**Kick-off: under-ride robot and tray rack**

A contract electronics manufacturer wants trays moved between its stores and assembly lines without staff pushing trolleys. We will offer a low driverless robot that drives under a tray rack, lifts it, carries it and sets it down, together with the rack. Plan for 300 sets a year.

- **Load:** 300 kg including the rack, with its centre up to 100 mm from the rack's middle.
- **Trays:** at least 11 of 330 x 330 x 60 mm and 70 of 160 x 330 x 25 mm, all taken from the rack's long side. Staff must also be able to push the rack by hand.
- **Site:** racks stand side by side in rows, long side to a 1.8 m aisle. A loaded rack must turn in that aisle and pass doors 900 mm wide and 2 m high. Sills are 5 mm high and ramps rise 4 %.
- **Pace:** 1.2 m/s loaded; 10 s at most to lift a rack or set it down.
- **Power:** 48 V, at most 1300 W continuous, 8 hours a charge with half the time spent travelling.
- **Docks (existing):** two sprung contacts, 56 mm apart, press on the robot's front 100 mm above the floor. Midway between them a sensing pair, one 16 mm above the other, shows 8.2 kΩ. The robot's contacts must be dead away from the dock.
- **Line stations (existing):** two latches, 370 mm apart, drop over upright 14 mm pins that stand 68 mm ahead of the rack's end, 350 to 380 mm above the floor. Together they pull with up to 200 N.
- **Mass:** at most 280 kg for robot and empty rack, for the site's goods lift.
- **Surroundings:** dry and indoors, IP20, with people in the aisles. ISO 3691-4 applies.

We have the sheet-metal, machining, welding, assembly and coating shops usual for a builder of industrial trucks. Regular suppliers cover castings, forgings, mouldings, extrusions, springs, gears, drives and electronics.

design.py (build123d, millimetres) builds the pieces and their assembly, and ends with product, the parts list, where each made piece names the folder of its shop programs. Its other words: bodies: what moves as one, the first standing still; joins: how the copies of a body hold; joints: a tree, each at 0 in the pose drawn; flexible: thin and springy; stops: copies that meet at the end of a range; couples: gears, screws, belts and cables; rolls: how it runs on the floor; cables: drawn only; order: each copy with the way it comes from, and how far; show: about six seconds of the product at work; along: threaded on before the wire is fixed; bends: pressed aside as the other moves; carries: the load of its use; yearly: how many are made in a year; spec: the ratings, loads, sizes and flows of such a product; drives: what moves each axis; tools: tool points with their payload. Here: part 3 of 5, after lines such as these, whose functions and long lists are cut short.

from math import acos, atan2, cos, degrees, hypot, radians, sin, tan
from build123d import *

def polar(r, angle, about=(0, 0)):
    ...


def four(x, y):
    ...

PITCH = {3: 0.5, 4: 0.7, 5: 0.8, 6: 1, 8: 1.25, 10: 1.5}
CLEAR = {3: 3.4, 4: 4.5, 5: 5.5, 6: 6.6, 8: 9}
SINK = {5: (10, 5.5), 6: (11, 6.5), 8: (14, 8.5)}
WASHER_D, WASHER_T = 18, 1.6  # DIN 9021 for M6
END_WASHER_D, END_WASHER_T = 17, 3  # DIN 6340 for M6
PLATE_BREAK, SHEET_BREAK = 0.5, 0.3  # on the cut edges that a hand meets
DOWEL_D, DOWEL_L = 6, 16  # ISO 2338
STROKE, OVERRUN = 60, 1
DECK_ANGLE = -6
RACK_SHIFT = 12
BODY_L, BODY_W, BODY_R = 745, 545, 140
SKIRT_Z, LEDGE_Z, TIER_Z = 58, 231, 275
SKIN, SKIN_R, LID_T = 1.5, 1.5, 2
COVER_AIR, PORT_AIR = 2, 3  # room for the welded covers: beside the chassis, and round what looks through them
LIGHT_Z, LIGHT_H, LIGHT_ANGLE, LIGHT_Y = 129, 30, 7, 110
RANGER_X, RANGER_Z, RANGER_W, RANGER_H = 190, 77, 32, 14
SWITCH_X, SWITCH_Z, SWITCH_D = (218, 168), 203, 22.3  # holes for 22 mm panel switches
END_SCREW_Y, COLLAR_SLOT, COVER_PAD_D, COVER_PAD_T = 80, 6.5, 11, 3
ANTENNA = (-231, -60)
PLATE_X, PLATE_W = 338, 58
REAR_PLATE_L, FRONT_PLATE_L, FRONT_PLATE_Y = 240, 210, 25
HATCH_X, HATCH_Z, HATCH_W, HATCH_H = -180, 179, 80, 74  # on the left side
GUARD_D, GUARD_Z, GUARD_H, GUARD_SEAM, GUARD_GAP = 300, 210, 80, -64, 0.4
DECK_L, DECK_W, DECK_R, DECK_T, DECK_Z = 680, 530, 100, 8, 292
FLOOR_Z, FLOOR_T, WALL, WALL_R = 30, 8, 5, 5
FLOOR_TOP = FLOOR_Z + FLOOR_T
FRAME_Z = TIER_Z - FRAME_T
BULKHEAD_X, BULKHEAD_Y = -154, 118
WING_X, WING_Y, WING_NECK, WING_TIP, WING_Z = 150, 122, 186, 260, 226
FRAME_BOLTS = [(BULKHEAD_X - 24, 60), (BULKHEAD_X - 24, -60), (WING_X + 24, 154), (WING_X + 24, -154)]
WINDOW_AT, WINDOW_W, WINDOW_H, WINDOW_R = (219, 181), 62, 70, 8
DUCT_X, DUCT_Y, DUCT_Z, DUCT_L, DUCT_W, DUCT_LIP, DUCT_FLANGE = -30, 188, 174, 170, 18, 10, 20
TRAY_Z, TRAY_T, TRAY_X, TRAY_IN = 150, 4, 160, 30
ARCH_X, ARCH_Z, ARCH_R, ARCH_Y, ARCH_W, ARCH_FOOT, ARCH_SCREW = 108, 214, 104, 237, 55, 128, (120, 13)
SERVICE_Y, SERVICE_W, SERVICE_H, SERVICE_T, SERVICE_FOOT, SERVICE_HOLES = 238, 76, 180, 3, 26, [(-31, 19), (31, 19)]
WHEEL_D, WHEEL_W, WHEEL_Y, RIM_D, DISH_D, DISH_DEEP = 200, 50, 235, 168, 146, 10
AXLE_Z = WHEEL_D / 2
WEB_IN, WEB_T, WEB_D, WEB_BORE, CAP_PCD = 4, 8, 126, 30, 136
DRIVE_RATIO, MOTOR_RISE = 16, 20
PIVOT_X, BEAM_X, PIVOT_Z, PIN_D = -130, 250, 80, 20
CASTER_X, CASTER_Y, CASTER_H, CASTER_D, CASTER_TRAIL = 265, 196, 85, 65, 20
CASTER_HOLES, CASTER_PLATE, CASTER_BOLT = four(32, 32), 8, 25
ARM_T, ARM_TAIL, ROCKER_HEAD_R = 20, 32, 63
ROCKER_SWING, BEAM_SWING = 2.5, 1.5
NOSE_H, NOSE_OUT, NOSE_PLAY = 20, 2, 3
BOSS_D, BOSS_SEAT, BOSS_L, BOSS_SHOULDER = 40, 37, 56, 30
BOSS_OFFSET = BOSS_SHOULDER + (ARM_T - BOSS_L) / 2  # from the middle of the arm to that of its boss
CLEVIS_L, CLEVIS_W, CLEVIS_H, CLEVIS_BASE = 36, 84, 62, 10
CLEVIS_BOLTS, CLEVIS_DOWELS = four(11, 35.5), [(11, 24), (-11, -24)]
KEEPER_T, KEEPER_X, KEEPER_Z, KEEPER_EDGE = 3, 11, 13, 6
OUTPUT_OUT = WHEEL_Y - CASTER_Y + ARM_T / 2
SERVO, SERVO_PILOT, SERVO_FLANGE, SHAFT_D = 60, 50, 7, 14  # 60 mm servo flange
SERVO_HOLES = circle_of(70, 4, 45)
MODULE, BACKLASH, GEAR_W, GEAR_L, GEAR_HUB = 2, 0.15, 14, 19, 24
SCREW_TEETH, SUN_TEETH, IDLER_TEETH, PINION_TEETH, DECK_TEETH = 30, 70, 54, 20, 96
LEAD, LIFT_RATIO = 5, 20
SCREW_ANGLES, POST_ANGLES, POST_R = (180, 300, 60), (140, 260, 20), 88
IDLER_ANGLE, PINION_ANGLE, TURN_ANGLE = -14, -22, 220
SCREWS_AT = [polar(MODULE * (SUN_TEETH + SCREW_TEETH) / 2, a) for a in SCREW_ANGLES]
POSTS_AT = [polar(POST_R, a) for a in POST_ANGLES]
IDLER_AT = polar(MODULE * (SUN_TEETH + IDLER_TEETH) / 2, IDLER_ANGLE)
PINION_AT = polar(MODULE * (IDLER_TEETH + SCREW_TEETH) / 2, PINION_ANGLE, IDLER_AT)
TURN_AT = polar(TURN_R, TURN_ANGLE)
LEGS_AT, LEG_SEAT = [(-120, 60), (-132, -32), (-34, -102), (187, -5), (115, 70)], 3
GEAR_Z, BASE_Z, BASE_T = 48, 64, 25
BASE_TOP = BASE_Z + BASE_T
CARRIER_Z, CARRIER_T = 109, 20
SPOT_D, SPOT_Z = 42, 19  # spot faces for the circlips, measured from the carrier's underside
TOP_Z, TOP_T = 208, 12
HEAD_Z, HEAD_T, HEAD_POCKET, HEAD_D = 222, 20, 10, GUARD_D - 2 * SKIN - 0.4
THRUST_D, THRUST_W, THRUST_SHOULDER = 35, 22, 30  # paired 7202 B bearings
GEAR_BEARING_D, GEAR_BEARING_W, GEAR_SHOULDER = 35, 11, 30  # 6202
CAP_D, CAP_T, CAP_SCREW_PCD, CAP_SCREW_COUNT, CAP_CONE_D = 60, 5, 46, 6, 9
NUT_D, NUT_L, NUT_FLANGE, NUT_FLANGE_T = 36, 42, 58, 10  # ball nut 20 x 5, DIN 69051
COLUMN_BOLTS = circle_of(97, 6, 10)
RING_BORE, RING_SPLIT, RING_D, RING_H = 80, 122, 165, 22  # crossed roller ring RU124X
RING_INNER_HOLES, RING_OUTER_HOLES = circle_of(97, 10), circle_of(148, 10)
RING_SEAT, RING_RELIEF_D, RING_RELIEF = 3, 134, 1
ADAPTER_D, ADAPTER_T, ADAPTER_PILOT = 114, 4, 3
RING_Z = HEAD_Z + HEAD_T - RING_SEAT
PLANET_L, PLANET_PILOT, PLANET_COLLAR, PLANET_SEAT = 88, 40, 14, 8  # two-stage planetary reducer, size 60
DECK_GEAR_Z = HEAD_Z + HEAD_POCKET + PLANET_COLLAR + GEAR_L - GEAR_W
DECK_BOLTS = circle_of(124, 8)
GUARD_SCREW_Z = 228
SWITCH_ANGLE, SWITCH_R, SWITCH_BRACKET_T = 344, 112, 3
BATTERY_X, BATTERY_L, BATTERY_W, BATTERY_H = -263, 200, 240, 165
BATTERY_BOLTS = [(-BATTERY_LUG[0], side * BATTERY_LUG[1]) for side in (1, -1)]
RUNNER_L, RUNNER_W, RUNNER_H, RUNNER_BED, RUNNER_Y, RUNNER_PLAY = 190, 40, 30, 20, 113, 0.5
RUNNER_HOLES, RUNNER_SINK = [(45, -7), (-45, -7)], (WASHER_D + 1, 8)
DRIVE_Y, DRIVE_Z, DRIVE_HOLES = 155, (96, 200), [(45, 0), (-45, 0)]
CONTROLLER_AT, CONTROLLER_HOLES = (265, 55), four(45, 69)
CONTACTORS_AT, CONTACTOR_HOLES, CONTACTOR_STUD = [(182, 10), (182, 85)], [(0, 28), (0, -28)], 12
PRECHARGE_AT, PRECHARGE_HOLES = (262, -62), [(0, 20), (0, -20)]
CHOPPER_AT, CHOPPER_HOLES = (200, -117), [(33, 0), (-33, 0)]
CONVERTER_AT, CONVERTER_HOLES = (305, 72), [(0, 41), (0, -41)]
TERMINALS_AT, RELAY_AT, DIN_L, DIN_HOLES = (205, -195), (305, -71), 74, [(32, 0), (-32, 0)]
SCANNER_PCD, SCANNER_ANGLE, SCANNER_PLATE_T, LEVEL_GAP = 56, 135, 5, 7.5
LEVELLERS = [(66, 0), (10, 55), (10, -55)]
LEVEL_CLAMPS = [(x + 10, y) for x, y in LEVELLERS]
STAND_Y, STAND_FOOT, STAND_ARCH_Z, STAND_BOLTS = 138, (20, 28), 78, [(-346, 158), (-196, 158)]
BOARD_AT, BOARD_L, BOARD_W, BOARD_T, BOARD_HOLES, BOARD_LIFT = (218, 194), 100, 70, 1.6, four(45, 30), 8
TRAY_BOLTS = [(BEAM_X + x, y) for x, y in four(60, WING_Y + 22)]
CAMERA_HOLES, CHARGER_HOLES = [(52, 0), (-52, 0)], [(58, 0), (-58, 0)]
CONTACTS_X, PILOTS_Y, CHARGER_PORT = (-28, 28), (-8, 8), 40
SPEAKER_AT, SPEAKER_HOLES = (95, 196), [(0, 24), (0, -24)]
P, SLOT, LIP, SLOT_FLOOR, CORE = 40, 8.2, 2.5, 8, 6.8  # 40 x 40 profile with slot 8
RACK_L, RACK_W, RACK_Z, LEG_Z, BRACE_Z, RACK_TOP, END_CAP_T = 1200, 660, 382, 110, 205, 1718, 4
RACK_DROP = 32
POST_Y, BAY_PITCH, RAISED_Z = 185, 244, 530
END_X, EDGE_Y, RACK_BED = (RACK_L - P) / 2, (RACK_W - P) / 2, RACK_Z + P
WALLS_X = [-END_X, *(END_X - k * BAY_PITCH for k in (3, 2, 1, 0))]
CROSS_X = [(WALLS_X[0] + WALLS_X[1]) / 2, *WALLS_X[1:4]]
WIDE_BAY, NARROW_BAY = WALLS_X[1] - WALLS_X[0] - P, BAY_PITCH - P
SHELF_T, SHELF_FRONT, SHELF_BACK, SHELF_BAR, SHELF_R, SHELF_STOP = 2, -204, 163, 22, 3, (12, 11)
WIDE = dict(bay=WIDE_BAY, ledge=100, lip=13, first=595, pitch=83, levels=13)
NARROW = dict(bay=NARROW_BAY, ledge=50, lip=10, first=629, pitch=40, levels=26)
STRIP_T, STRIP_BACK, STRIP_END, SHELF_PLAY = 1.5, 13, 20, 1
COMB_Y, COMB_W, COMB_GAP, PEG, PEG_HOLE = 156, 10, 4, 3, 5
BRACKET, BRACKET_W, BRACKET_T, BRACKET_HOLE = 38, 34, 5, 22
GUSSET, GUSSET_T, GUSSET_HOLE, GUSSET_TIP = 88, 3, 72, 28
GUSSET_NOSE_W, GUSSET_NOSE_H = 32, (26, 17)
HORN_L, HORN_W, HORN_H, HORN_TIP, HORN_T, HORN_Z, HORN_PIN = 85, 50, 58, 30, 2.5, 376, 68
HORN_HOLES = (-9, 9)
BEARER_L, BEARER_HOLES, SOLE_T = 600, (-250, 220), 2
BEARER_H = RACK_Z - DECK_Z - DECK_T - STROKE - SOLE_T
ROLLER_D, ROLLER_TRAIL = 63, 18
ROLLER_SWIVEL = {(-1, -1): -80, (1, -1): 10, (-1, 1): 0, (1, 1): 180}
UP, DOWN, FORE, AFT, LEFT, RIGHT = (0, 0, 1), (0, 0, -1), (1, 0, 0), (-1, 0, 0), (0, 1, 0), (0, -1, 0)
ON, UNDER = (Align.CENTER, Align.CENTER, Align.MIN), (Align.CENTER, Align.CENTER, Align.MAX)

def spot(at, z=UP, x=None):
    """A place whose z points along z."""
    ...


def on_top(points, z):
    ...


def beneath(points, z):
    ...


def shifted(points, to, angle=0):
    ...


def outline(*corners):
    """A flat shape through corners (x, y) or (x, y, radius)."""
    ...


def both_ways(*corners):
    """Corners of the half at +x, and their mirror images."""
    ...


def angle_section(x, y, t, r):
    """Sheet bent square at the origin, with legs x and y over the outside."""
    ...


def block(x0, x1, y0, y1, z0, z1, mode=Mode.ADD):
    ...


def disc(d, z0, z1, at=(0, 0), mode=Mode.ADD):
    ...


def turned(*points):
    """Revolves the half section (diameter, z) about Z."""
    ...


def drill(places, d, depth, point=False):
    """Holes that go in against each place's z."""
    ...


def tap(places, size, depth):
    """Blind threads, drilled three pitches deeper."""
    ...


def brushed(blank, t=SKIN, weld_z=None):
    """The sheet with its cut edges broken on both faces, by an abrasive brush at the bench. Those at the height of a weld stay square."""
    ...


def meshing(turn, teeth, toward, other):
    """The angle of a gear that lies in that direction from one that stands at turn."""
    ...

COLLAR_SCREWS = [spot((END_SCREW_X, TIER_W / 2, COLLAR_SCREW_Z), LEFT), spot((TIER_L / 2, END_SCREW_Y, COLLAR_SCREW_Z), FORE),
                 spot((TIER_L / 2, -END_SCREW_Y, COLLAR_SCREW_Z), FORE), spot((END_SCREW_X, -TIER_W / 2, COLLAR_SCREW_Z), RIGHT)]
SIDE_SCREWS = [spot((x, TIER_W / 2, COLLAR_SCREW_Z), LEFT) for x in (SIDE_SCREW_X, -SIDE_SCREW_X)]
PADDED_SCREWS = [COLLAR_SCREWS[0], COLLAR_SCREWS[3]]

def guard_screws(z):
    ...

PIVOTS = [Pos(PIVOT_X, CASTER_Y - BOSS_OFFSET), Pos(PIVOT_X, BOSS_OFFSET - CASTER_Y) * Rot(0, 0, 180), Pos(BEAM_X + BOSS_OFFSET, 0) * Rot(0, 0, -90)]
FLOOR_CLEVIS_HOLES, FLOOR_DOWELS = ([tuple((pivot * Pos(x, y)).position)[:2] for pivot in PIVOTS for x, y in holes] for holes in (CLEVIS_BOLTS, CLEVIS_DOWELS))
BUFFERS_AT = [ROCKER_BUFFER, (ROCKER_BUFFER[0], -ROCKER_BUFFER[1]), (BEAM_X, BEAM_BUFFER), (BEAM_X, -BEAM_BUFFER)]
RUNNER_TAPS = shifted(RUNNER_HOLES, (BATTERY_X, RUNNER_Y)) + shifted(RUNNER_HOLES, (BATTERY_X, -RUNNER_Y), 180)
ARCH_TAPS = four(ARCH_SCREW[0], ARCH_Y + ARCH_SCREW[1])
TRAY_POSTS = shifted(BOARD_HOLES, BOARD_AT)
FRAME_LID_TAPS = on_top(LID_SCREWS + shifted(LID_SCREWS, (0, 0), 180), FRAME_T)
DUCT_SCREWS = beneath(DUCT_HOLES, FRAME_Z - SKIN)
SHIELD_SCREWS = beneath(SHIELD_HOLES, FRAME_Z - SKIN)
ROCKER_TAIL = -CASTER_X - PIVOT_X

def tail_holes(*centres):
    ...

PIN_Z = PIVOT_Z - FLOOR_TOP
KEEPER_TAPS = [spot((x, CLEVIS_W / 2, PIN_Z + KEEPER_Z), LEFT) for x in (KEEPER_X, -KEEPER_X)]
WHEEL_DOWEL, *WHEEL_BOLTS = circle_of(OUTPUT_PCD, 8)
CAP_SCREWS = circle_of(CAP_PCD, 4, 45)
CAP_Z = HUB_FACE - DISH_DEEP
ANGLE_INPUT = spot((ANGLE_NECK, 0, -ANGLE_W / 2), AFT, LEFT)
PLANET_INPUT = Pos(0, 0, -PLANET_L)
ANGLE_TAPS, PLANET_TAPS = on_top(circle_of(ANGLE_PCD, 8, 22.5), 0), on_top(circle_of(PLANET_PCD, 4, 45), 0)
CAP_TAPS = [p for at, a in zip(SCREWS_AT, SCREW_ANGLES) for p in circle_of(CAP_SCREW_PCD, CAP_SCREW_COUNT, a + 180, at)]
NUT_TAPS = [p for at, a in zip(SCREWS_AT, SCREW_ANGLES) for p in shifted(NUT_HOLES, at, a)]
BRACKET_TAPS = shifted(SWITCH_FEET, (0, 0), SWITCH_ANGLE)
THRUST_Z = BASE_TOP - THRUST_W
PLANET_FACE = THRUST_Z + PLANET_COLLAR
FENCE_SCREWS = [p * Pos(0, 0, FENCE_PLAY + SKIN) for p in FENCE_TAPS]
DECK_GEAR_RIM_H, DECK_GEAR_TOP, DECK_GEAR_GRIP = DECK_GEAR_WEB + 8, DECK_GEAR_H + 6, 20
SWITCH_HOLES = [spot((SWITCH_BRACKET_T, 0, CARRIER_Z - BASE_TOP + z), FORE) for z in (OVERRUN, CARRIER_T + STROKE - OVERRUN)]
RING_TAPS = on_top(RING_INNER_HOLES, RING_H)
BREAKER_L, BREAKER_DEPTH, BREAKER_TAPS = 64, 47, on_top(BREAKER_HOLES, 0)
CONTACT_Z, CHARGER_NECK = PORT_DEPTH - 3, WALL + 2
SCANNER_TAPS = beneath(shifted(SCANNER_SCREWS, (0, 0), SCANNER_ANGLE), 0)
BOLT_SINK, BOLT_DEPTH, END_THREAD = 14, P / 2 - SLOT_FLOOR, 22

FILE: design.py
SPAN, POST_H = RACK_L - 2 * P, RACK_TOP - P - RACK_BED
SHORT_RAIL = CROSS_X[0] - WALLS_X[0] - P
BARS = {
    "Side rail": (RACK_W, (0, 0), [*((RACK_W / 2 + y, 0) for y in (EDGE_Y, -EDGE_Y)), *((RACK_W / 2 + y, 180) for y in (POST_Y, 0, -POST_Y))]),
    "Cross member": (RACK_W - 2 * P, (8, 8), [(RACK_W / 2 - P + y, 180) for y in (POST_Y, 0, -POST_Y)]),
    "Outer rail": (SPAN, (0, 0), [(SPAN / 2 + x, 0) for x in CROSS_X]),
    "Short inner rail": (SHORT_RAIL, (0, 0), []),
    "Long inner rail": (NARROW_BAY, (0, 0), []),
    "Rack leg": (RACK_Z - LEG_Z, (10, 8), [(BRACE_Z - LEG_Z, 0)]),
    "Leg brace": (RACK_W - 2 * P, (8, 8), []),
    "Corner post": (POST_H + P, (8, 0), [(POST_H + P / 2, 0)]),
    "Plain post": (POST_H, (8, 8), []),
    "Drilled post": (POST_H, (8, 0), [(RAISED_Z - RACK_BED, 0)]),
    "Short post": (RACK_TOP - P - RAISED_Z - P / 2, (8, 8), []),
    "Raised rail": (2 * BAY_PITCH - P, (8, 8), [(BAY_PITCH - P / 2, 180)]),
    "Top rail": (SPAN, (8, 8), [(SPAN / 2 + x, 0) for x in CROSS_X]),
    "Tie": (2 * POST_Y - P, (8, 8), [(POST_Y - P / 2, 0)]),
}
PROFILE_SIDE = [(P / 2 - 1.5, -P / 2), (P / 2, 1.5 - P / 2), *((x, side * y) for side in (-1, 1) for x, y in
                [(P / 2, SLOT / 2), (P / 2 - LIP, SLOT / 2), (P / 2 - LIP, 11), (12.3, 11), (SLOT_FLOOR, 6.7)][::-side])]
PROFILE = [p for a in range(0, 360, 90) for p in shifted(PROFILE_SIDE, (0, 0), a)]
PROFILE_VOIDS = [shifted(four(2.6, 2.6), at) for at in four(15.4, 15.4)]


def bolt_holes(name):
    """Where each bolt hole enters the bar's face."""
    return [Rot(0, 0, side) * spot((P / 2, 0, z), FORE) for z, side in BARS[name][2]]


def end_taps(name):
    length, sizes, _ = BARS[name]
    return [(place, size) for place, size in zip((spot((0, 0, 0), DOWN), spot((0, 0, length))), sizes) if size]


def make_bar(name):
    with BuildPart() as part:
        with BuildSketch():
            add(outline(*PROFILE))
            Circle(CORE / 2, mode=Mode.SUBTRACT)
            for void in PROFILE_VOIDS:
                add(outline(*void), mode=Mode.SUBTRACT)
        extrude(amount=BARS[name][0])
        chamfer([edge for end in part.faces().filter_by(Plane.XY) for edge in end.outer_wire().edges()], SHEET_BREAK)  # the sawn ends are brushed
        for place, size in end_taps(name):
            if size - PITCH[size] > CORE:
                tap([place], size, END_THREAD)
            else:
                drill([place], size, END_THREAD)
        if holes := bolt_holes(name):
            drill(holes, CLEAR[8], P)
            drill(holes, BOLT_SINK, LIP + 1)
    return part.part


def make_slot_strip(name):
    """The bought strip that shuts a slot of that bar; the bar's face is y = 0."""
    w, under = SLOT / 2 - 0.1, -LIP - 0.1
    with BuildPart() as part:
        extrude(outline(*both_ways((w, 0), (w, under), (w + 0.5, under), (w - 0.4, -3.8), (w - 1, -3.8), (w - 1, -1))), BARS[name][0])
    return part.part


def make_end_cap():
    with BuildPart() as part:
        with BuildSketch():
            RectangleRounded(P, P, 1.5)
        extrude(amount=END_CAP_T)
        chamfer(part.edges().group_by(Axis.Z)[-1], 1)
        disc(CORE + 0.04, -10, 0)
    return part.part


def shelf(kind):
    """Two ledges and their front bar in one sheet. Lip and stops are turned up and keep the goods in; four holes drop over the strips' pegs."""
    t, side, (stop_w, stop_h) = SHELF_T, kind["bay"] / 2 - STRIP_T - SHELF_PLAY, SHELF_STOP
    inner, front = side - kind["ledge"], SHELF_FRONT + 2 * t
    plan = outline(*both_ways((side, front), (side, SHELF_BACK, 2), (inner, SHELF_BACK), (inner, SHELF_FRONT + SHELF_BAR, SHELF_R)))
    with BuildPart() as part:
        extrude(plan, t)
        with BuildSketch(Plane.YZ):
            with Locations((SHELF_FRONT, 0)):
                add(angle_section(3 * t, kind["lip"], t, t))
        extrude(amount=side, both=True)
        for x in (inner, -inner - stop_w):
            with BuildSketch(Plane.YZ.offset(x)):
                with Locations((SHELF_BACK + 3 * t, 0)):
                    add(angle_section(-4 * t, stop_h, t, t))
            extrude(amount=stop_w)
        drill(on_top(four(kind["bay"] / 2 - COMB_W + PEG / 2, COMB_Y), t), PEG_HOLE, t)
    return part.part


def make_wide_shelf():
    return shelf(WIDE)


def make_narrow_shelf():
    return shelf(NARROW)


def levels(kind):
    return [kind["first"] + k * kind["pitch"] for k in range(kind["levels"])]


NOTCH_H, COMB_X = COMB_GAP + 2 * PEG, POST_Y - COMB_Y + STRIP_T / 2


def strip_middle(kind):
    return (levels(kind)[0] + levels(kind)[-1] + NOTCH_H) / 2


def strip_screws(kind):
    return [levels(kind)[0] + NOTCH_H / 2 - STRIP_END, levels(kind)[-1] + NOTCH_H / 2 + STRIP_END]


def strip(kind):
    """It lies on a post, at z = 0, with x into the rack. Its edge is bent up to a comb: a shelf slides in between the pegs and drops onto a tooth."""
    t, half = STRIP_T, strip_screws(kind)[1] - strip_middle(kind)
    with BuildPart() as part:
        extrude(Pos(COMB_X, 0) * (Plane.XZ * angle_section(-COMB_X - STRIP_BACK, COMB_W, t, t)), half + 12, both=True)
        with Locations((COMB_X, 0, 0)):
            with GridLocations(0, kind["pitch"], 1, kind["levels"]):
                Box(6 * t, NOTCH_H, COMB_W - PEG, align=ON, mode=Mode.SUBTRACT)
                Box(6 * t, COMB_GAP, COMB_W, align=ON, mode=Mode.SUBTRACT)
        drill(on_top([(0, half), (0, -half)], t), CLEAR[6], t)
    return part.part


def make_wide_strip():
    return brushed(strip(WIDE), STRIP_T)


def make_narrow_strip():
    return brushed(strip(NARROW), STRIP_T)


GUSSET_HOLES = [(P / 2, GUSSET_HOLE), (GUSSET_HOLE, P / 2)]


def make_gusset():
    t, (outer, inner) = GUSSET_T, GUSSET_NOSE_H
    front = -END_CAP_T - 2 * t
    nose = outline((0, t), (0, t - outer, 3), (GUSSET_NOSE_W, t - inner, 3), (GUSSET_NOSE_W, t))
    with BuildPart() as part:
        extrude(Pos(0, front, t) * (Plane.YZ * angle_section(-front, -outer, t, t)), GUSSET_NOSE_W, dir=FORE)
        extrude(Plane.XZ * nose, GUSSET, both=True, mode=Mode.INTERSECT)
        extrude(outline((0, 0), (GUSSET, 0, 3), (GUSSET, GUSSET_TIP, 8), (GUSSET_TIP, GUSSET, 8), (0, GUSSET, 3)), t)
        drill(on_top(GUSSET_HOLES, t), CLEAR[6], t)
    return part.part


def make_mirrored_gusset():
    with BuildPart() as part:
        mirror(make_gusset(), Plane.XZ.rotated((0, 0, 45)))
    return part.part


HORN_SCREWS = [spot((HORN_T, y, RACK_Z + P / 2 - HORN_Z), FORE) for y in HORN_HOLES]

def make_horn():
    t, w = HORN_T, HORN_W / 2
    channel = outline(*both_ways((w, 0, 2 * t), (w, HORN_H), (w - t, HORN_H), (w - t, t, t)))
    with BuildPart() as part:
        extrude(Plane.YZ.offset(3 * t) * channel, HORN_L - 3 * t)
        extrude(Plane.XZ * outline((0, 0), (HORN_L, 0), (HORN_L, HORN_TIP, 4), (6 * t, HORN_H), (0, HORN_H)), w, both=True, mode=Mode.INTERSECT)
        for side in (-1, 1):
            extrude(Pos(0, side * w, 3 * t) * angle_section(4 * t, side * (1 - w), t, t), RACK_BED - HORN_Z - 3 * t, dir=UP)  # flanges
        drill(HORN_SCREWS + on_top([(HORN_PIN, 0)], t), CLEAR[6], t)
        drill([spot((HORN_PIN, w, 20), LEFT)], 8, HORN_W)
    return part.part


HORN_PIN_D, HORN_PIN_L, HORN_PIN_THREAD = 14, 38, 20


def make_horn_pin():
    with BuildPart() as part:
        turned((0, 0), (HORN_PIN_D, 0), (HORN_PIN_D, HORN_PIN_L - 2), (HORN_PIN_D - 4, HORN_PIN_L), (0, HORN_PIN_L))
        tap(beneath([(0, 0)], 0), 6, HORN_PIN_THREAD)
    return part.part


BEARER_GRIP = 8
BEARER_SCREWS = beneath([(x, 0) for x in BEARER_HOLES], 0)


def make_bearer():
    with BuildPart() as part:
        Box(BEARER_L, P, BEARER_H, align=ON)
        drill(BEARER_SCREWS, CLEAR[6], BEARER_H)
        drill(BEARER_SCREWS, SINK[6][0], BEARER_H - BEARER_GRIP)
    return part.part


def make_bearer_sole():
    """Rubber, so that the rack stays on the deck in a stop."""
    with BuildPart() as part:
        Box(BEARER_L, P, SOLE_T, align=ON)
        drill(BEARER_SCREWS, SINK[6][0] + 1, SOLE_T)
    return part.part


# Bought fittings for the profile
BRACKET_SCREWS = [spot((BRACKET_HOLE, 0, BRACKET_T)), spot((BRACKET_T, 0, BRACKET_HOLE), FORE)]


def make_corner_bracket():
    t, w = BRACKET_T, BRACKET_W / 2
    with BuildPart() as part:
        extrude(Plane.XZ * outline((0, 0), (BRACKET, 0), (BRACKET, t), (t, BRACKET), (0, BRACKET)), w, both=True)
        block(t, BRACKET, 3 - w, w - 3, t, BRACKET, Mode.SUBTRACT)
        drill(BRACKET_SCREWS, CLEAR[6], t)
    return part.part


def make_hammer_nut():
    with BuildPart() as part:
        Box(7.9, 16, 5, align=UNDER)
        drill(on_top([(0, 0)], 0), 6, 5)
    return part.part


ROLLER_Z = RACK_DROP + ROLLER_D / 2 - LEG_Z


def make_roller_stem():
    with BuildPart() as part:
        disc(10, -30, 18)
        with BuildSketch():
            RegularPolygon(8.5, 6, major_radius=False)
        extrude(amount=-5)
    return part.part


def make_roller_hood():
    with BuildPart() as part:
        with BuildSketch(Plane.XZ):
            with Locations((ROLLER_TRAIL, ROLLER_Z)):
                Circle(ROLLER_D / 2 - 2)
            with Locations((ROLLER_TRAIL + 17, ROLLER_Z + 26)):
                RectangleRounded(22, 7, 2, rotation=-30)  # brake pedal
        extrude(amount=9.5, both=True)
        disc(19, -5.1, ROLLER_Z)
        disc(10.1, 0, -30.1, mode=Mode.SUBTRACT)
        drill([spot((ROLLER_TRAIL, 10, ROLLER_Z), LEFT)], 10, 20)
    return part.part


def make_roller_wheels():
    d = ROLLER_D
    with BuildPart() as part:
        turned((0, -22), (30, -22), (30, -24), (d, -24, 3), (d, -9.7, 3), (9.9, -9.7), (9.9, 9.7), (d, 9.7, 3), (d, 24, 3), (30, 24), (30, 22), (0, 22))
    return part.part


def make_roller_cap():
    with BuildPart() as part:
        turned((0, 22), (30, 22), (30, 25, 1.5), (0, 25))
    return part.part


def make_screw(name):
    """A standard screw, from its name: z = 0 is the face under its head, or the top of a countersunk or set screw."""
    standard, size, length = name.replace(" M", " ").replace("x", " ").split()
    d, length = int(size), int(length)
    head = {3: 5.5, 4: 7, 5: 8.5, 6: 10, 8: 13}[d]
    dome = {3: 5.7, 4: 7.6, 5: 9.5, 6: 10.5, 8: 14}[d]
    shapes = {"ISO4762": [(d, 0), (head, 0), (head, d), (0, d)],
              "ISO7380": [(d, 0), (dome, 0), (dome, 0.08 * d), (0.9 * dome, 0.22 * d), (0.42 * dome, 0.55 * d), (0, 0.55 * d)],
              "ISO10642": [(d, -0.62 * d), (2.24 * d, 0), (0, 0)],
              "ISO4026": [(d, 0), (0, 0)]}
    with BuildPart() as part:
        turned((0, -length), (d, -length), *shapes[standard])
    return part.part


# Where each copy goes, written in the order in which it is fitted
copies, bodies, joins = {}, {"chassis": []}, []
HERE = Location()
CAP, BUTTON, FLUSH, SET = "Cap screw", "Button screw", "Countersunk screw", "Set screw"
STANDARD = {CAP: "ISO4762", BUTTON: "ISO7380", FLUSH: "ISO10642", SET: "ISO4026"}


def put(piece, body, *places):
    """Adds copies to a body, and gives their names."""
    names = []
    for place in places:
        copies.setdefault(piece, []).append(place)
        names.append(f"{piece}-{len(copies[piece])}")
    bodies.setdefault(body, []).extend(names)
    return names


def along(place, way=UP):
    """A direction of that place, in the product's frame."""
    return [round(v, 5) for v in (place * Pos(*way)).position - place.position]


def point(place, at=(0, 0, 0)):
    return [round(v, 3) for v in (place * Pos(*at)).position]


def step(names, way=None, travel=80):
    return {"put": names, "from": list(way), "travel": travel} if way else {"put": names}


def group(name, steps, way, travel=150):
    return [{"group": name, "steps": steps}, step(["@" + name], way, travel)]


def fit(piece, body, *places, way=UP, travel=40):
    """Steps that bring copies in along a direction of their own places."""
    ways = {}
    for place in places:
        ways.setdefault(tuple(along(place, way)), []).extend(put(piece, body, place))
    return [step(names, way, travel) for way, names in ways.items()]


def screw(kind, size, length, body, places, on=HERE, through=0, travel=None):
    """Steps for screws at the places of a piece that lies at on; through: what they clamp on top of it."""
    return fit(f"{kind} M{size}x{length}", body, *(on * p * Pos(0, 0, through) for p in places), travel=travel or length + 10)


def then(steps, *moves):
    """The same steps, with more moves on the way out."""
    return [s if "group" in s else {"put": s["put"], "path": [[v * s["travel"] for v in s["from"]], *map(list, moves)]} for s in steps]


def join(how, one, *others):
    joins.extend([one, other, how] for other in others)


def last(piece):
    return f"{piece}-{len(copies[piece])}"


def hinge(name, on, moves, place, way=UP, **more):
    joints.append({"name": name, "type": "hinge", "on": on, "moves": moves, "at": point(place), "axis": along(place, way), **more})


joints, couples, stops, bends, drives, rolling = [], [], [], [], [], []
HALF = [HERE, Rot(0, 0, 180)]
RAISED = Pos(0, 0, STROKE)


def build_chassis():
    floor = put("Floor", "chassis", Pos(0, 0, FLOOR_Z))
    steps = [step(floor)]
    for piece, places in (("Bulkhead", [Pos(BULKHEAD_X, 0)]), ("Rib", [Pos(BEAM_X, 0) * half * Pos(0, WING_Y) for half in HALF]),
                          ("Left wing", [Pos(WING_X, 0)]), ("Right wing", [Pos(WING_X, 0)]), ("Front wall", [FRONT_WALL])):
        names = put(piece, "chassis", *places)
        join("weld", floor[0], *names)  # MAG fillets
        steps.append(step(names, UP, 250))
    joins.extend([["Rib-1", "Left wing-1", "weld"], ["Rib-2", "Right wing-1", "weld"], ["Rib-1", "Front wall-1", "weld"], ["Rib-2", "Front wall-1", "weld"]])
    steps += fit("Bumper rail", "chassis", *(half * Pos(0, 0, FLOOR_Z) for half in HALF), way=FORE, travel=280)
    join("weld", floor[0], "Bumper rail-1", "Bumper rail-2")
    steps = [{"group": "chassis", "steps": steps}, step(["@chassis"])]
    steps += fit("Servo drive", "chassis", *DRIVES)
    steps += then(screw(CAP, 4, 10, "chassis", [p * Pos(x, y) for p in DRIVES for x, y in DRIVE_HOLES], through=4, travel=60), (0, 0, 250))
    steps += fit("Buffer", "chassis", *on_top(BUFFERS_AT, FLOOR_TOP))
    for k, pivot in enumerate(PIVOTS, 1):
        clevis = pivot * Pos(0, 0, FLOOR_TOP)
        first, dowels = step(put("Clevis", "chassis", clevis)), put("Dowel", "chassis", *(clevis * Pos(*at, -DOWEL_L / 2) for at in CLEVIS_DOWELS))
        steps += group(f"clevis {k}", [first, step(dowels, DOWN, 20)], UP, 40)
        join("press", last("Clevis"), *dowels)
    return steps + screw(BUTTON, 6, 20, "chassis", beneath(FLOOR_CLEVIS_HOLES, FLOOR_Z))


def build_caster(name, body, arm, x, at):
    """The steps that bolt a pad to the arm at x, and those that put a caster under it."""
    place, pad = Pos(*at), Pos(*at, CASTER_H)
    axle = place * spot((-CASTER_TRAIL, 0, CASTER_D / 2), LEFT)
    padded = [step(put("Caster pad", body, pad), DOWN), *screw(CAP, 8, 40, body, tail_holes(x), arm)]
    unit = put("Caster top", body, place) + put("Caster fork", name + " fork", place) + put("Caster wheels", name + " wheels", axle)
    hinge(name + " swivel", body, name + " fork", place * Pos(0, 0, CASTER_H - 10))
    hinge(name + " roll", name + " fork", name + " wheels", axle)
    rolling.append([name + " roll", last("Caster wheels")])
    return padded, [step(unit, DOWN, 100), *screw(CAP, 6, 16, body, beneath(CASTER_HOLES, -CASTER_PLATE), pad)]


def build_arm(piece, body, arm, face):
    """The boss's shoulder lies on that face of the plate."""
    boss = face * Rot(180, 0, 0) * Pos(0, 0, -BOSS_SHOULDER)
    steps = group(body + " weldment", [step(put(piece, body, arm)), *fit("Pivot boss", body, boss, way=DOWN)], None)
    join("weld", last(piece), last("Pivot boss"))  # MAG fillets of 4 on both faces; the bore is reamed afterwards
    for end in (spot((0, 0, BOSS_L)), spot((0, 0, 0), DOWN)):
        steps += fit("Pivot bush", body, boss * end)
        join("press", last("Pivot boss"), last("Pivot bush"))
    return steps


def pin_in(pivot, way):
    clevis = pivot * Pos(0, 0, FLOOR_TOP)
    steps = fit("Pivot pin", "chassis", clevis * spot((0, -CLEVIS_W / 2, PIN_Z), LEFT), way=way, travel=140)
    steps += fit("Keeper", "chassis", clevis * spot((0, CLEVIS_W / 2, PIN_Z + KEEPER_Z), LEFT), way=FORE, travel=20)
    return steps + screw(CAP, 4, 12, "chassis", KEEPER_TAPS, clevis, KEEPER_T)


def build_servo(name, motor, body, place):
    """A motor, its keyed shaft pushed into the reducer's input."""
    steps = [step(put(motor + " motor", body, place) + put(motor + " rotor", name + " rotor", place), along(place, DOWN), 40)]
    hinge(name + " rotor", body, name + " rotor", place)
    motors[name] = place
    return steps + screw(CAP, 5, 16, body, beneath(SERVO_HOLES, -SERVO_FLANGE), place)


def build_rocker(name, side):
    body, wheel = name + " rocker", name + " wheel"
    arm = spot((PIVOT_X, side * CASTER_Y + ARM_T / 2, PIVOT_Z), RIGHT, FORE)
    back = (-cos(radians(MOTOR_RISE)), 0, sin(radians(MOTOR_RISE)))
    reducer = spot((0, side * (CASTER_Y - ARM_T / 2), AXLE_Z), (0, side, 0), back)
    hub, flange = reducer * Pos(0, 0, OUTPUT_OUT), reducer * ANGLE_INPUT * Rot(0, 0, 90 - 90 * side)
    steps = build_arm("Rocker", body, arm, spot((PIVOT_X, side * (CASTER_Y - ARM_T / 2), PIVOT_Z), (0, -side, 0)))
    pad, caster = build_caster(name + " rear caster", body, arm, ROCKER_TAIL, (-CASTER_X, side * CASTER_Y))
    # Nothing sets a rocker: the floor holds it, through its wheel and its caster
    hinge(body, "chassis", body, Pos(PIVOT_X, side * CASTER_Y, PIVOT_Z), LEFT, range=[-ROCKER_SWING, ROCKER_SWING], holds_by="load")
    hinge(wheel, body, wheel, Pos(0, side * WHEEL_Y, AXLE_Z), LEFT)
    unit = put("Wheel reducer", body, reducer) + put("Wheel reducer output", wheel, reducer) + put("Wheel reducer input", wheel + " rotor", flange)
    steps += [*pad, step(unit, (0, -side, 0)), *screw(CAP, 5, 30, body, ANGLE_TAPS, reducer, ARM_T)]
    steps += build_servo(wheel, "Wheel", body, flange) + fit("Dowel", wheel, hub * Pos(*WHEEL_DOWEL, -DOWEL_L / 2), travel=20)
    join("press", unit[1], last("Dowel"))
    steps += group(wheel, [step(put("Wheel hub", wheel, hub)), {"put": put("Tyre", wheel, hub), "in_place": "poured"}], (0, side, 0), 60)
    join("overmould", last("Tyre"), last("Wheel hub"))
    steps += screw(CAP, 6, 16, wheel, on_top(WHEEL_BOLTS, WEB_T), hub)
    steps += fit("Wheel cap", wheel, hub * Pos(0, 0, CAP_Z)) + screw(BUTTON, 4, 10, wheel, on_top(CAP_SCREWS, CAP_Z + SKIN), hub)
    couples.append({"follows": wheel + " rotor", "drive": wheel, "ratio": DRIVE_RATIO, "between": [unit[2], unit[1]], "unit": True})
    drives.append({"joint": wheel, "by": [last("Wheel motor"), last("Wheel rotor")], "rated": 18, "peak": 54, "speed": 860, "brake": True})
    rolling.append([wheel, last("Tyre")])
    stops.extend({"joint": body, "at": angle, "between": [last("Rocker"), name.title() + " wing-1"]} for angle in (-ROCKER_SWING, ROCKER_SWING))
    bends.append([f"Buffer-{1 + (side < 0)}", last("Rocker")])
    return then(group(body, steps, AFT, WALL + NOSE_OUT + 1), (0, 0, 260)) + pin_in(PIVOTS[side < 0], UP) + caster


def build_beam():
    arm = spot((BEAM_X - ARM_T / 2, 0, PIVOT_Z), FORE, LEFT)
    # The floor moves the beam, through its two casters, against two buffers of 1800 N/mm that steady the chassis sideways
    hinge("beam", "chassis", "beam", Pos(BEAM_X + BOSS_OFFSET, 0, PIVOT_Z), FORE, range=[-BEAM_SWING, BEAM_SWING], holds_by="load")
    steps = build_arm("Beam", "beam", arm, arm * Pos(0, 0, ARM_T))
    for k, (name, side) in enumerate((("left", 1), ("right", -1)), 1):
        pad, caster = build_caster(name + " front caster", "beam", arm, side * CASTER_Y, (CASTER_X, side * CASTER_Y))
        steps += pad + caster
        stops.append({"joint": "beam", "at": -side * BEAM_SWING, "between": ["Beam-1", f"Rib-{k}"]})
        bends.append([f"Buffer-{2 + k}", "Beam-1"])
    return group("beam", steps, UP, 260) + pin_in(PIVOTS[2], DOWN)


def build_wheel_bays():
    steps = fit("Grommet", "chassis", *(spot((WING_X, side * WINDOW_AT[0], WINDOW_AT[1]), AFT) for side in (1, -1)), travel=20)
    steps += fit("Mudguard", "chassis", *(half * Pos(0, ARCH_Y) for half in HALF), travel=200) + screw(BUTTON, 5, 10, "chassis", on_top(ARCH_TAPS, FLOOR_TOP + SKIN))
    steps += then(fit("Cover socket", "chassis", *COUPLINGS, travel=8), (0, 0, 200))
    joins.extend([f"Cover socket-{k}", f"Mudguard-{k}", "snap"] for k in (1, 2))
    return steps


def key_and_gear(gear, body, place):
    """Key and gear on a 14 mm shaft; place is the gear's."""
    steps = then(fit("Key", body, place * spot((SHAFT_D / 2 - 3, 0, GEAR_L / 2), FORE), travel=3.5), along(place, (0, 0, 40)))
    return steps + fit(gear, body, place)


def build_pinion(gear, body, place):
    """A gear on a reducer's shaft, behind a hardened washer and an end screw."""
    steps = key_and_gear(gear, body, place) + fit("End washer", body, place * Pos(0, 0, GEAR_L), travel=10)
    return steps + screw(BUTTON, 6, 12, body, [Pos(0, 0, GEAR_L + END_WASHER_T)], place)


def build_gearmotor(name, motor, body, pinion, place, turn, grip):
    """A planetary reducer with its motor, screwed to its plate; the output stands at turn."""
    unit = put("Planet reducer", body, place) + put("Planet output", pinion, turn) + put("Planet input", name + " rotor", place * PLANET_INPUT)
    steps = group(name + " drive", [step(unit), *build_servo(name, motor, body, place * PLANET_INPUT)], along(place, DOWN), 60)
    hinge(pinion, body, pinion, place)
    couples.append({"follows": name + " rotor", "drive": pinion, "ratio": LIFT_RATIO, "between": [unit[2], unit[1]], "unit": True})
    return steps + screw(CAP, 5, 20, body, PLANET_TAPS, place, grip)


def gears(follows, drive, ratio, follower, driver):
    couples.append({"follows": follows, "drive": drive, "ratio": ratio, "between": [follower, driver]})


def build_carrier(spindles):
    """The carrier goes onto its posts, each ball screw into its bearings; the nuts find their places and are screwed down last."""
    plate = RAISED * Pos(0, 0, CARRIER_Z)
    steps = [step(put("Carrier", "carrier", plate))] + fit("Guide bush", "carrier", *on_top(POSTS_AT, BASE_TOP + OVERRUN + STROKE), way=DOWN, travel=50)
    join("press", "Carrier-1", *(f"Guide bush-{k}" for k in (1, 2, 3)))
    steps += fit("Circlip", "carrier", *(plate * Pos(*at, SPOT_Z) * Rot(0, 0, a) for at, a in zip(POSTS_AT, POST_ANGLES)), travel=25)
    steps += fit("Column", "carrier", plate * Pos(0, 0, CARRIER_T))
    steps = group("carrier", steps + screw(CAP, 6, 35, "carrier", beneath(COLUMN_BOLTS, 0), plate), UP, 130)
    for k, (place, at, a) in enumerate(zip(spindles, SCREWS_AT, SCREW_ANGLES), 1):
        nut = plate * Pos(*at, CARRIER_T) * Rot(0, 0, a) * Rot(180, 0, 0)
        steps.append(step(put("Ball screw", f"screw {k}", place * Rot(180, 0, 0)) + put("Ball nut", "carrier", nut), UP, 150))
        steps += key_and_gear("Screw gear", f"screw {k}", place * Pos(0, 0, THRUST_W)) + fit("Lock nut", f"screw {k}", place * Pos(0, 0, THRUST_W + GEAR_L), travel=15)
    return steps + screw(CAP, 6, 25, "carrier", on_top(NUT_TAPS, CARRIER_T + NUT_FLANGE_T), plate)


def build_turntable():
    head, ring = RAISED * Pos(0, 0, HEAD_Z), RAISED * Pos(0, 0, RING_Z)
    deck = RAISED * Rot(0, 0, DECK_ANGLE)
    seat_ = head * Pos(*TURN_AT, HEAD_POCKET)
    pinion = seat_ * Rot(0, 0, meshing(DECK_ANGLE, DECK_TEETH, TURN_ANGLE, PINION_TEETH))
    hinge("deck", "carrier", "deck", ring * Pos(0, 0, RING_H / 2))
    steps = [step(put("Head", "carrier", head))]
    steps += build_gearmotor("deck", "Deck", "carrier", "deck pinion", seat_ * Rot(0, 0, TURN_ANGLE), pinion, HEAD_T - HEAD_POCKET)
    steps = group("head", steps + build_pinion("Deck pinion", "deck pinion", pinion * Pos(0, 0, PLANET_COLLAR)), UP, 200)
    steps += screw(CAP, 6, 25, "carrier", on_top(COLUMN_BOLTS, -RING_RELIEF - SINK[6][1]), ring)
    steps.append(step(put("Roller ring outer", "carrier", ring) + put("Roller ring inner", "deck", deck * Pos(0, 0, RING_Z)), UP, 40))
    steps += screw(CAP, 5, 30, "carrier", on_top(RING_OUTER_HOLES, RING_H - SINK[5][1]), ring)
    steps += fit("Ring adapter", "deck", deck * Pos(0, 0, RING_Z + RING_H)) + fit("Deck gear", "deck", deck * Pos(0, 0, DECK_GEAR_Z))
    gears("deck pinion", "deck", -DECK_TEETH / PINION_TEETH, "Deck pinion-1", "Deck gear-1")
    drives.append({"joint": "deck", "by": ["Deck motor-1", "Deck rotor-1"], "rated": 52, "peak": 150, "speed": 90, "brake": True})
    return steps + screw(CAP, 5, 30, "deck", RING_TAPS, deck * Pos(0, 0, RING_Z), ADAPTER_T + DECK_GEAR_GRIP)


def build_lift():
    base = Pos(0, 0, BASE_Z)
    joints.append({"name": "lift", "type": "slide", "on": "chassis", "moves": "carrier", "at": [*POSTS_AT[0], CARRIER_Z + STROKE], "axis": UP, "range": [-STROKE - OVERRUN, OVERRUN]})
    stops.extend([{"joint": "lift", "at": -STROKE - OVERRUN, "between": ["Guide bush-1", "Lift base-1"]}, {"joint": "lift", "at": OVERRUN, "between": ["Guide bush-1", "Top plate-1"]}])
    idler_turn = meshing(0, SUN_TEETH, IDLER_ANGLE, IDLER_TEETH)
    hanging = lambda at, z, turn: spot((*at, z), DOWN, (*polar(1, turn), 0))
    spindles = [hanging(at, BASE_TOP, meshing(0, SUN_TEETH, a, SCREW_TEETH)) for at, a in zip(SCREWS_AT, SCREW_ANGLES)]
    pinion = hanging(PINION_AT, PLANET_FACE, meshing(idler_turn, IDLER_TEETH, PINION_ANGLE, SCREW_TEETH))
    steps = [step(put("Lift base", "chassis", base))] + fit("Lift leg", "chassis", *on_top(LEGS_AT, FLOOR_TOP), way=DOWN)
    join("press", "Lift base-1", *(f"Lift leg-{k}" for k in range(1, len(LEGS_AT) + 1)))
    for k, at in enumerate(SCREWS_AT, 1):
        steps.append(step(put("Thrust bearing outer", "chassis", Pos(*at, THRUST_Z)) + put("Thrust bearing inner", f"screw {k}", Pos(*at, THRUST_Z)), UP, 30))
        hinge(f"screw {k}", "chassis", f"screw {k}", Pos(*at, THRUST_Z + THRUST_W / 2))
    steps += fit("Bearing cap", "chassis", *(Pos(*at, BASE_TOP) * Rot(0, 0, a) for at, a in zip(SCREWS_AT, SCREW_ANGLES)))
    steps += screw(FLUSH, 4, 12, "chassis", on_top(CAP_TAPS, BASE_TOP + CAP_T))
    steps += fit("Switch bracket", "chassis", SWITCH_BRACKET) + screw(BUTTON, 4, 12, "chassis", on_top(BRACKET_TAPS, BASE_TOP + SWITCH_BRACKET_T))
    steps += fit("Limit switch", "chassis", *(SWITCH_BRACKET * p for p in SWITCH_HOLES), travel=20)
    steps += fit("Guide post", "chassis", *on_top(POSTS_AT, BASE_TOP)) + screw(CAP, 8, 25, "chassis", beneath(POSTS_AT, BASE_Z + SINK[8][1]))
    steps += build_gearmotor("lift", "Lift", "chassis", "lift pinion", hanging(PINION_AT, PLANET_FACE, 0), pinion, BASE_T - PLANET_SEAT - SINK[5][1])
    steps += build_carrier(spindles)
    for k, at in enumerate(on_top(SCREWS_AT, TOP_Z), 1):
        steps.append(step(put("Top bearing outer", "chassis", at) + put("Top bearing inner", f"screw {k}", at), UP, 20))
        join("press", f"Ball screw-{k}", f"Top bearing inner-{k}")  # the bearing's own fit on a k5 journal, drawn line to line
    steps += build_pinion("Screw gear", "lift pinion", pinion * Pos(0, 0, PLANET_COLLAR))
    for piece, body, at, turn in (("Central gear", "central gear", (0, 0), 0), ("Idler gear", "idler", IDLER_AT, idler_turn)):
        place = Pos(*at, GEAR_Z) * Rot(0, 0, turn)
        steps += fit("Stub axle", "chassis", place * Pos(0, 0, GEAR_BEARING_W), way=DOWN)
        steps += group(body, [step(put(piece, body, place)), step(put("Gear bearing outer", body, place) + put("Gear bearing inner", "chassis", place), DOWN, 20)], DOWN, 40)
        steps += fit("Wide washer", "chassis", place * Rot(180, 0, 0), travel=10) + screw(BUTTON, 6, 35, "chassis", beneath([at], GEAR_Z - WASHER_T))
        join("press", last(piece), last("Gear bearing outer"))
        hinge(body, "chassis", body, place * Pos(0, 0, GEAR_BEARING_W / 2))
    steps += fit("Gear guard", "chassis", base, way=DOWN, travel=50) + screw(BUTTON, 4, 10, "chassis", FENCE_SCREWS, base)
    steps += fit("Top plate", "chassis", Pos(0, 0, TOP_Z), travel=100) + screw(FLUSH, 8, 20, "chassis", on_top(POSTS_AT, TOP_Z + TOP_T))
    couples.append({"follows": "screw 1", "drive": "lift", "ratio": -360 / LEAD, "between": ["Ball screw-1", "Ball nut-1"], "unit": True})
    gears("central gear", "screw 1", -SCREW_TEETH / SUN_TEETH, "Central gear-1", "Screw gear-1")
    for k in (2, 3):
        gears(f"screw {k}", "central gear", -SUN_TEETH / SCREW_TEETH, f"Screw gear-{k}", "Central gear-1")
    gears("idler", "central gear", -SUN_TEETH / IDLER_TEETH, "Idler gear-1", "Central gear-1")
    gears("lift pinion", "idler", IDLER_TEETH / SCREW_TEETH, "Screw gear-4", "Idler gear-1")
    drives.append({"joint": "lift", "by": ["Lift motor-1", "Lift rotor-1"], "rated": 11000, "peak": 20000, "speed": 12, "brake": True})
    return group("lift", steps + build_turntable(), UP, 260) + screw(BUTTON, 8, 55, "chassis", beneath(LEGS_AT, FLOOR_Z))


def bolt_on(piece, place, holes, foot, size=4, length=8):
    return fit(piece, "chassis", place, travel=30) + screw(CAP, size, length, "chassis", on_top(holes, foot), place)


def on_din_rail(name, rail):
    steps = [step(put("DIN rail", "chassis", rail)), *fit(name, "chassis", rail, way=FORE, travel=DIN_L)]
    join("clamp", last("DIN rail"), last(name))
    return group(name.lower(), steps, UP, 40) + screw(BUTTON, 4, 6, "chassis", on_top(DIN_HOLES, 1), rail)


def panel_switch(parts, place, sheet):
    return [step([put(piece, "chassis", place)[0] for piece in parts], along(place), 50), *fit("Switch nut", "chassis", place * Pos(0, 0, -sheet), way=DOWN, travel=45)]


def build_service_panel():
    steps = [step(put("Service panel", "chassis", SERVICE))]
    steps += panel_switch(("Brake release switch", "Brake release knob"), RELEASE, SERVICE_T) + panel_switch(("Charge socket",), CHARGE_SOCKET, SERVICE_T)
    steps += fit("Breaker", "chassis", BREAKER, way=DOWN) + screw(BUTTON, 3, 8, "chassis", BREAKER_TAPS, BREAKER, SERVICE_T)
    return group("service panel", steps, UP, 40) + then(screw(BUTTON, 5, 10, "chassis", on_top(SERVICE_HOLES, SERVICE_T), SERVICE, travel=40), (0, 60, 0))


def build_scanner(end):
    place = SCANNERS[end]
    plate = place * Pos(0, 0, -SCANNER_PLATE_T) * Rot(0, 0, SCANNER_ANGLE)
    steps = [step(put("Scanner plate", "chassis", plate)), *fit("Scanner", "chassis", place)]
    steps += screw(BUTTON, 4, 10, "chassis", SCANNER_TAPS, place, SCANNER_PLATE_T) + screw(SET, 5, 12, "chassis", on_top(LEVELLERS, 12 - LEVEL_GAP), plate)
    return group(f"scanner {end + 1}", steps, UP, 40) + screw(CAP, 4, 16, "chassis", on_top(LEVEL_CLAMPS, SCANNER_PLATE_T), plate)


def build_runners():
    steps = fit("Runner", "chassis", *(Pos(BATTERY_X, 0) * half * Pos(0, RUNNER_Y, FLOOR_TOP) for half in HALF))
    seats = on_top(RUNNER_TAPS, FLOOR_TOP + RUNNER_BED - RUNNER_SINK[1])
    return steps + fit("Wide washer", "chassis", *seats) + screw(CAP, 6, 20, "chassis", seats, through=WASHER_T)


def build_scanner_stand():
    """It comes in through the empty battery bay, since its front foot stands under the wheel motor."""
    steps = then(fit("Scanner stand", "chassis", HERE, travel=RUNNER_H + 2), (0, -STAND_Y, 0), (-BATTERY_W, 0, 0))
    return steps + screw(CAP, 5, 12, "chassis", beneath(STAND_BOLTS, FLOOR_Z))


def build_battery():
    return fit("Battery", "chassis", BATTERY, way=AFT, travel=240) + screw(CAP, 6, 40, "chassis", on_top(BATTERY_BOLTS, RUNNER_H - RUNNER_BED + 4), BATTERY)


def build_electrics():
    steps = bolt_on("Converter", CONVERTER, CONVERTER_HOLES, 3) + on_din_rail("Safety relay", RELAY)
    steps += then(fit("Tray", "chassis", Pos(0, 0, TRAY_Z), travel=82), (220, 0, 0)) + screw(BUTTON, 5, 10, "chassis", on_top(TRAY_BOLTS, TRAY_Z + TRAY_T))
    steps += bolt_on("Controller", CONTROLLER, CONTROLLER_HOLES, 3) + [s for place in CONTACTORS for s in bolt_on("Contactor", place, CONTACTOR_HOLES, 3)]
    steps += bolt_on("Precharge resistor", PRECHARGE, PRECHARGE_HOLES, 3) + bolt_on("Chopper", CHOPPER, CHOPPER_HOLES, 3)
    steps += on_din_rail("Terminal block", TERMINALS) + build_scanner(0)
    steps += fit("Spacer", "chassis", *on_top(TRAY_POSTS, TRAY_Z + TRAY_T)) + fit("Interface board", "chassis", BOARD, travel=20)
    steps += screw(BUTTON, 3, 6, "chassis", on_top(BOARD_HOLES, BOARD_T), BOARD)
    steps += bolt_on("Camera", CAMERA, CAMERA_HOLES, 3) + bolt_on("Speaker", SPEAKER, SPEAKER_HOLES, 3)
    contacts = put("Charging contact", "chassis", *(CHARGER * Pos(x, 0, CONTACT_Z) for x in CONTACTS_X))
    contacts += put("Pilot contact", "chassis", *(CHARGER * Pos(0, y, CONTACT_Z) for y in PILOTS_Y))
    steps += [step(put("Charging block", "chassis", CHARGER) + contacts, FORE, 30), *screw(CAP, 4, 8, "chassis", on_top(CHARGER_HOLES, 3), CHARGER)]
    steps += build_runners() + build_scanner_stand() + build_scanner(1) + build_service_panel() + build_battery()
    steps += fit("Guard", "carrier", RAISED * Pos(0, 0, GUARD_Z), travel=100) + screw(BUTTON, 4, 10, "carrier", guard_screws(GUARD_SCREW_Z), RAISED)
    ducts = [Pos(DUCT_X, 0) * half for half in HALF]
    frame = [step(put("Top frame", "chassis", Pos(0, 0, FRAME_Z))), *fit("Cable tray", "chassis", *ducts, way=DOWN), *fit("Cable shield", "chassis", HERE, way=DOWN)]
    frame += screw(BUTTON, 4, 10, "chassis", [duct * p for duct in ducts for p in DUCT_SCREWS] + SHIELD_SCREWS)
    return steps + group("top frame", frame, UP, 200) + screw(CAP, 5, 12, "chassis", on_top(FRAME_BOLTS, TIER_Z - SINK[5][1]))


def switch_place(half, k):
    return half * spot((SWITCH_X[k], BODY_W / 2 - SKIN, SWITCH_Z), LEFT)


def ranger_place(half, side):
    return half * spot((RANGER_X, side * BODY_W / 2, RANGER_Z), (0, side, 0), FORE)

def build_end_cover(end, half):
    ledge = half * Pos(0, 0, LEDGE_Z)
    skirt_, = put(end + " skirt", "chassis", half)
    steps = [step([skirt_])] + fit("Switch panel", "chassis", half, way=RIGHT, travel=20) + fit(end + " ledge", "chassis", ledge * Pos(0, 0, -SKIN))
    steps += fit(end + " collar", "chassis", half) + fit("Collar strip", "chassis", half)
    join("weld", skirt_, last("Switch panel"), end + " ledge-1")  # the panel by spots, the rest by TIG, ground flush
    join("weld", end + " ledge-1", end + " collar-1", last("Collar strip"))
    steps = [{"group": end + " shell", "steps": steps}, step([f"@{end} shell"])]
    for side, turn in ((1, 0), (-1, 180)):
        place = half * Pos(0, 0, LIGHT_Z) * Rot(turn, 0, 0)
        steps += fit("Light", "chassis", place, way=(-0.7071, -0.7071, 0), travel=30) + fit("Lens", "chassis", place, way=(0.7071, 0.7071, 0), travel=20)
        steps += fit("Range sensor", "chassis", ranger_place(half, side), travel=20)
        join("glue", last("Light"), skirt_, last("Lens"))
        join("snap", last("Range sensor"), skirt_)
    second = ("Reset switch", "Reset button") if end == "Front" else ("Selector switch", "Selector knob")
    for k, parts in enumerate((("Stop switch", "Stop mushroom"), second)):
        steps += panel_switch(parts, switch_place(half, k), SKIN)
    for place, wall in zip(PADDED_SCREWS, (end + " collar-1", last("Collar strip"))):
        steps += fit("Cover pad", "chassis", half * place * Pos(0, 0, -SKIN - COVER_PAD_T), way=DOWN, travel=10)
        join("glue", last("Cover pad"), wall)
    if end == "Front":
        steps += fit("Vent plate", "chassis", ledge * Pos(PLATE_X, FRONT_PLATE_Y))
        join("glue", "Front ledge-1", "Vent plate-1")
    else:
        steps += fit("Display plate", "chassis", ledge * Pos(PLATE_X, 0)) + fit("Display", "chassis", DISPLAY, way=DOWN)
        join("glue", "Display plate-1", "Rear ledge-1", "Display-1")
    steps = then(group(end + " cover", steps, along(half, FORE), COVER_AIR), (0, 0, 48), along(half, (280, 0, 0)))  # it is lifted off over the scanner
    if end == "Rear":
        steps += fit("Hatch", "chassis", spot((HATCH_X, BODY_W / 2, HATCH_Z), LEFT), travel=20)
        join("snap", "Hatch-1", skirt_)
    steps += screw(BUTTON, 4, 10, "chassis", COLLAR_SCREWS, half)
    steps += then(fit("Cover plug", "chassis", COUPLINGS[HALF.index(half)], way=FORE, travel=110), along(half, (-30, 0, 0)), along(half, (0, 80, 0)))
    join("snap", last("Cover plug"), f"Cover socket-{HALF.index(half) + 1}")
    steps += fit("Bumper", "chassis", half * Pos(0, 0, FLOOR_Z), way=FORE, travel=290)
    join("glue", last("Bumper"), f"Bumper rail-{HALF.index(half) + 1}")
    return steps


def build_covers():
    steps = build_end_cover("Front", HALF[0]) + build_end_cover("Rear", HALF[1])
    steps += fit("Side cover", "chassis", *HALF, way=LEFT, travel=100) + screw(BUTTON, 4, 10, "chassis", [half * p for half in HALF for p in SIDE_SCREWS])
    steps += fit("Front lid", "chassis", Pos(0, 0, TIER_Z), travel=100)
    lid_ = [step(put("Rear lid", "chassis", HALF[1] * Pos(0, 0, TIER_Z))), *fit("Antenna", "chassis", Pos(*ANTENNA, TIER_Z + LID_T))]
    steps += group("rear lid", lid_ + fit("Antenna nut", "chassis", Pos(*ANTENNA, TIER_Z), way=DOWN), UP, 100)
    steps += screw(BUTTON, 4, 10, "chassis", FRAME_LID_TAPS, Pos(0, 0, FRAME_Z), LID_T)
    deck = Rot(0, 0, DECK_ANGLE) * Pos(0, 0, DECK_Z + STROKE)
    return steps + fit("Deck", "deck", deck) + screw(FLUSH, 8, 20, "deck", on_top(DECK_BOLTS, DECK_T), deck)


RACK = Rot(0, 0, DECK_ANGLE) * Pos(RACK_SHIFT, 0)


def bar(name, start, way, side, come=None, travel=60):
    """A bar from start along way, its first bolt side toward side; gives its place and its step."""
    place = RACK * spot(start, way, side)
    return place, step(put(name, "rack", place), come and along(RACK, come), travel)


def bolts(name, place, *which):
    holes = bolt_holes(name)
    return screw(CAP, 8, 45, "rack", [holes[k] for k in which] if which else holes, place, -BOLT_DEPTH, 62)


def shut_slots(name, place, *sides):
    """Strips for the newest bar of that name, which are clipped in when the rack is built."""
    for side in sides:
        trim.extend(fit(name + " strip", "rack", place * Rot(0, 0, side) * spot((P / 2, 0, 0), UP, RIGHT), way=LEFT, travel=10))
        join("snap", last(name + " strip"), last(name))


def cap_ends(name, place, *ends):
    for end in ends:
        trim.extend(fit("End cap", "rack", place * spot((0, 0, end * BARS[name][0]), UP if end else DOWN), travel=15))
        join("press", last("End cap"), last(name))


def hammer_nuts(faces):
    """Nuts dropped into the slots under these places (z out of the bar, x along it), and turned a quarter."""
    return [{"put": put("Hammer nut", "rack", face * Pos(0, 0, -LIP)), "turn": {"at": point(face), "axis": along(face), "angle": 90}, "from": along(face), "travel": 12} for face in faces]


def bracket(corner, first, second):
    """A corner bracket whose legs run along first and second: the steps that fix it to the first bar, and those for the second."""
    place = RACK * spot(corner, second, first)
    faces = [RACK * spot(Vector(corner) + Vector(leg) * BRACKET_HOLE, out, leg) for leg, out in ((first, second), (second, first))]
    fixed = hammer_nuts(faces[:1]) + fit("Corner bracket", "rack", place, travel=20) + screw(CAP, 6, 16, "rack", BRACKET_SCREWS[:1], place)
    return fixed, hammer_nuts(faces[1:]), screw(CAP, 6, 16, "rack", BRACKET_SCREWS[1:], place)


def build_rack_base():
    z, steps, waiting = RACK_Z + P / 2, [], []
    edges = [-END_X, *CROSS_X, END_X]
    for k, x in enumerate(edges):
        name, end = ("Side rail", RACK_W / 2) if abs(x) == END_X else ("Cross member", RACK_W / 2 - P)
        place, first = bar(name, (x, -end, z), LEFT, UP)
        beds[x] = name, place
        if name == "Side rail":
            cap_ends(name, place, 0, 1)
        member, later = [first], []
        for side in [s for s in (-1, 1) if 0 <= k + s < len(edges)]:
            for y in (-1, 1):
                fixed, nuts, screws_ = bracket((x + side * P / 2, y * (POST_Y + P / 2), z), (0, y, 0), (side, 0, 0))
                member += fixed
                (waiting if side < 0 else later).append((nuts, screws_))
        if k:
            name = "Short inner rail" if x - edges[k - 1] < BAY_PITCH else "Long inner rail"
            for n, y in enumerate((-POST_Y, POST_Y)):
                rail = [bar(name, (edges[k - 1] + P / 2, y, z), FORE, UP)[1], *waiting[n][0], *waiting[n + 2][0]]
                steps += group(f"inner rail {k} {'rear' if n else 'front'}", rail, UP, 60)
        steps += group(f"rack member {k + 1}", member, along(RACK, FORE) if k else None, 60) + [s for _, screws_ in waiting for s in screws_]
        waiting = later
    for y in (-1, 1):
        place, first = bar("Outer rail", (-SPAN / 2, y * EDGE_Y, z), FORE, (0, y, 0), (0, y, 0))
        steps += [first, *bolts("Outer rail", place)]
        shut_slots("Outer rail", place, 0)
    return steps


def build_legs(x):
    steps = [bar("Leg brace", (x * END_X, P - RACK_W / 2, BRACE_Z), LEFT, UP)[1]]
    for y in (-1, 1):
        foot = (x * END_X, y * EDGE_Y, LEG_Z)
        place, first = bar("Rack leg", foot, UP, (0, y, 0), (0, y, 0))
        name, stem = f"rack caster {len(copies['Rack leg'])}", RACK * Pos(*foot) * Rot(0, 0, ROLLER_SWIVEL[x, y])
        axle = stem * spot((ROLLER_TRAIL, 0, ROLLER_Z), LEFT)
        unit = put("Roller stem", "rack", stem) + put("Roller hood", name + " hood", stem) + put("Roller wheels", name + " wheels", axle)
        steps += [first, *bolts("Rack leg", place), step(unit + put("Roller cap", name + " wheels", axle, axle * Rot(180, 0, 0)), DOWN, 30)]
        shut_slots("Rack leg", place, 0, 90, 270)
        hinge(name + " swivel", "rack", name + " hood", stem * Pos(0, 0, -15))
        hinge(name + " roll", name + " hood", name + " wheels", axle)
    return group(f"rack legs {x}", steps, DOWN, 60) + bolts(*beds[x * END_X], 0, 1)
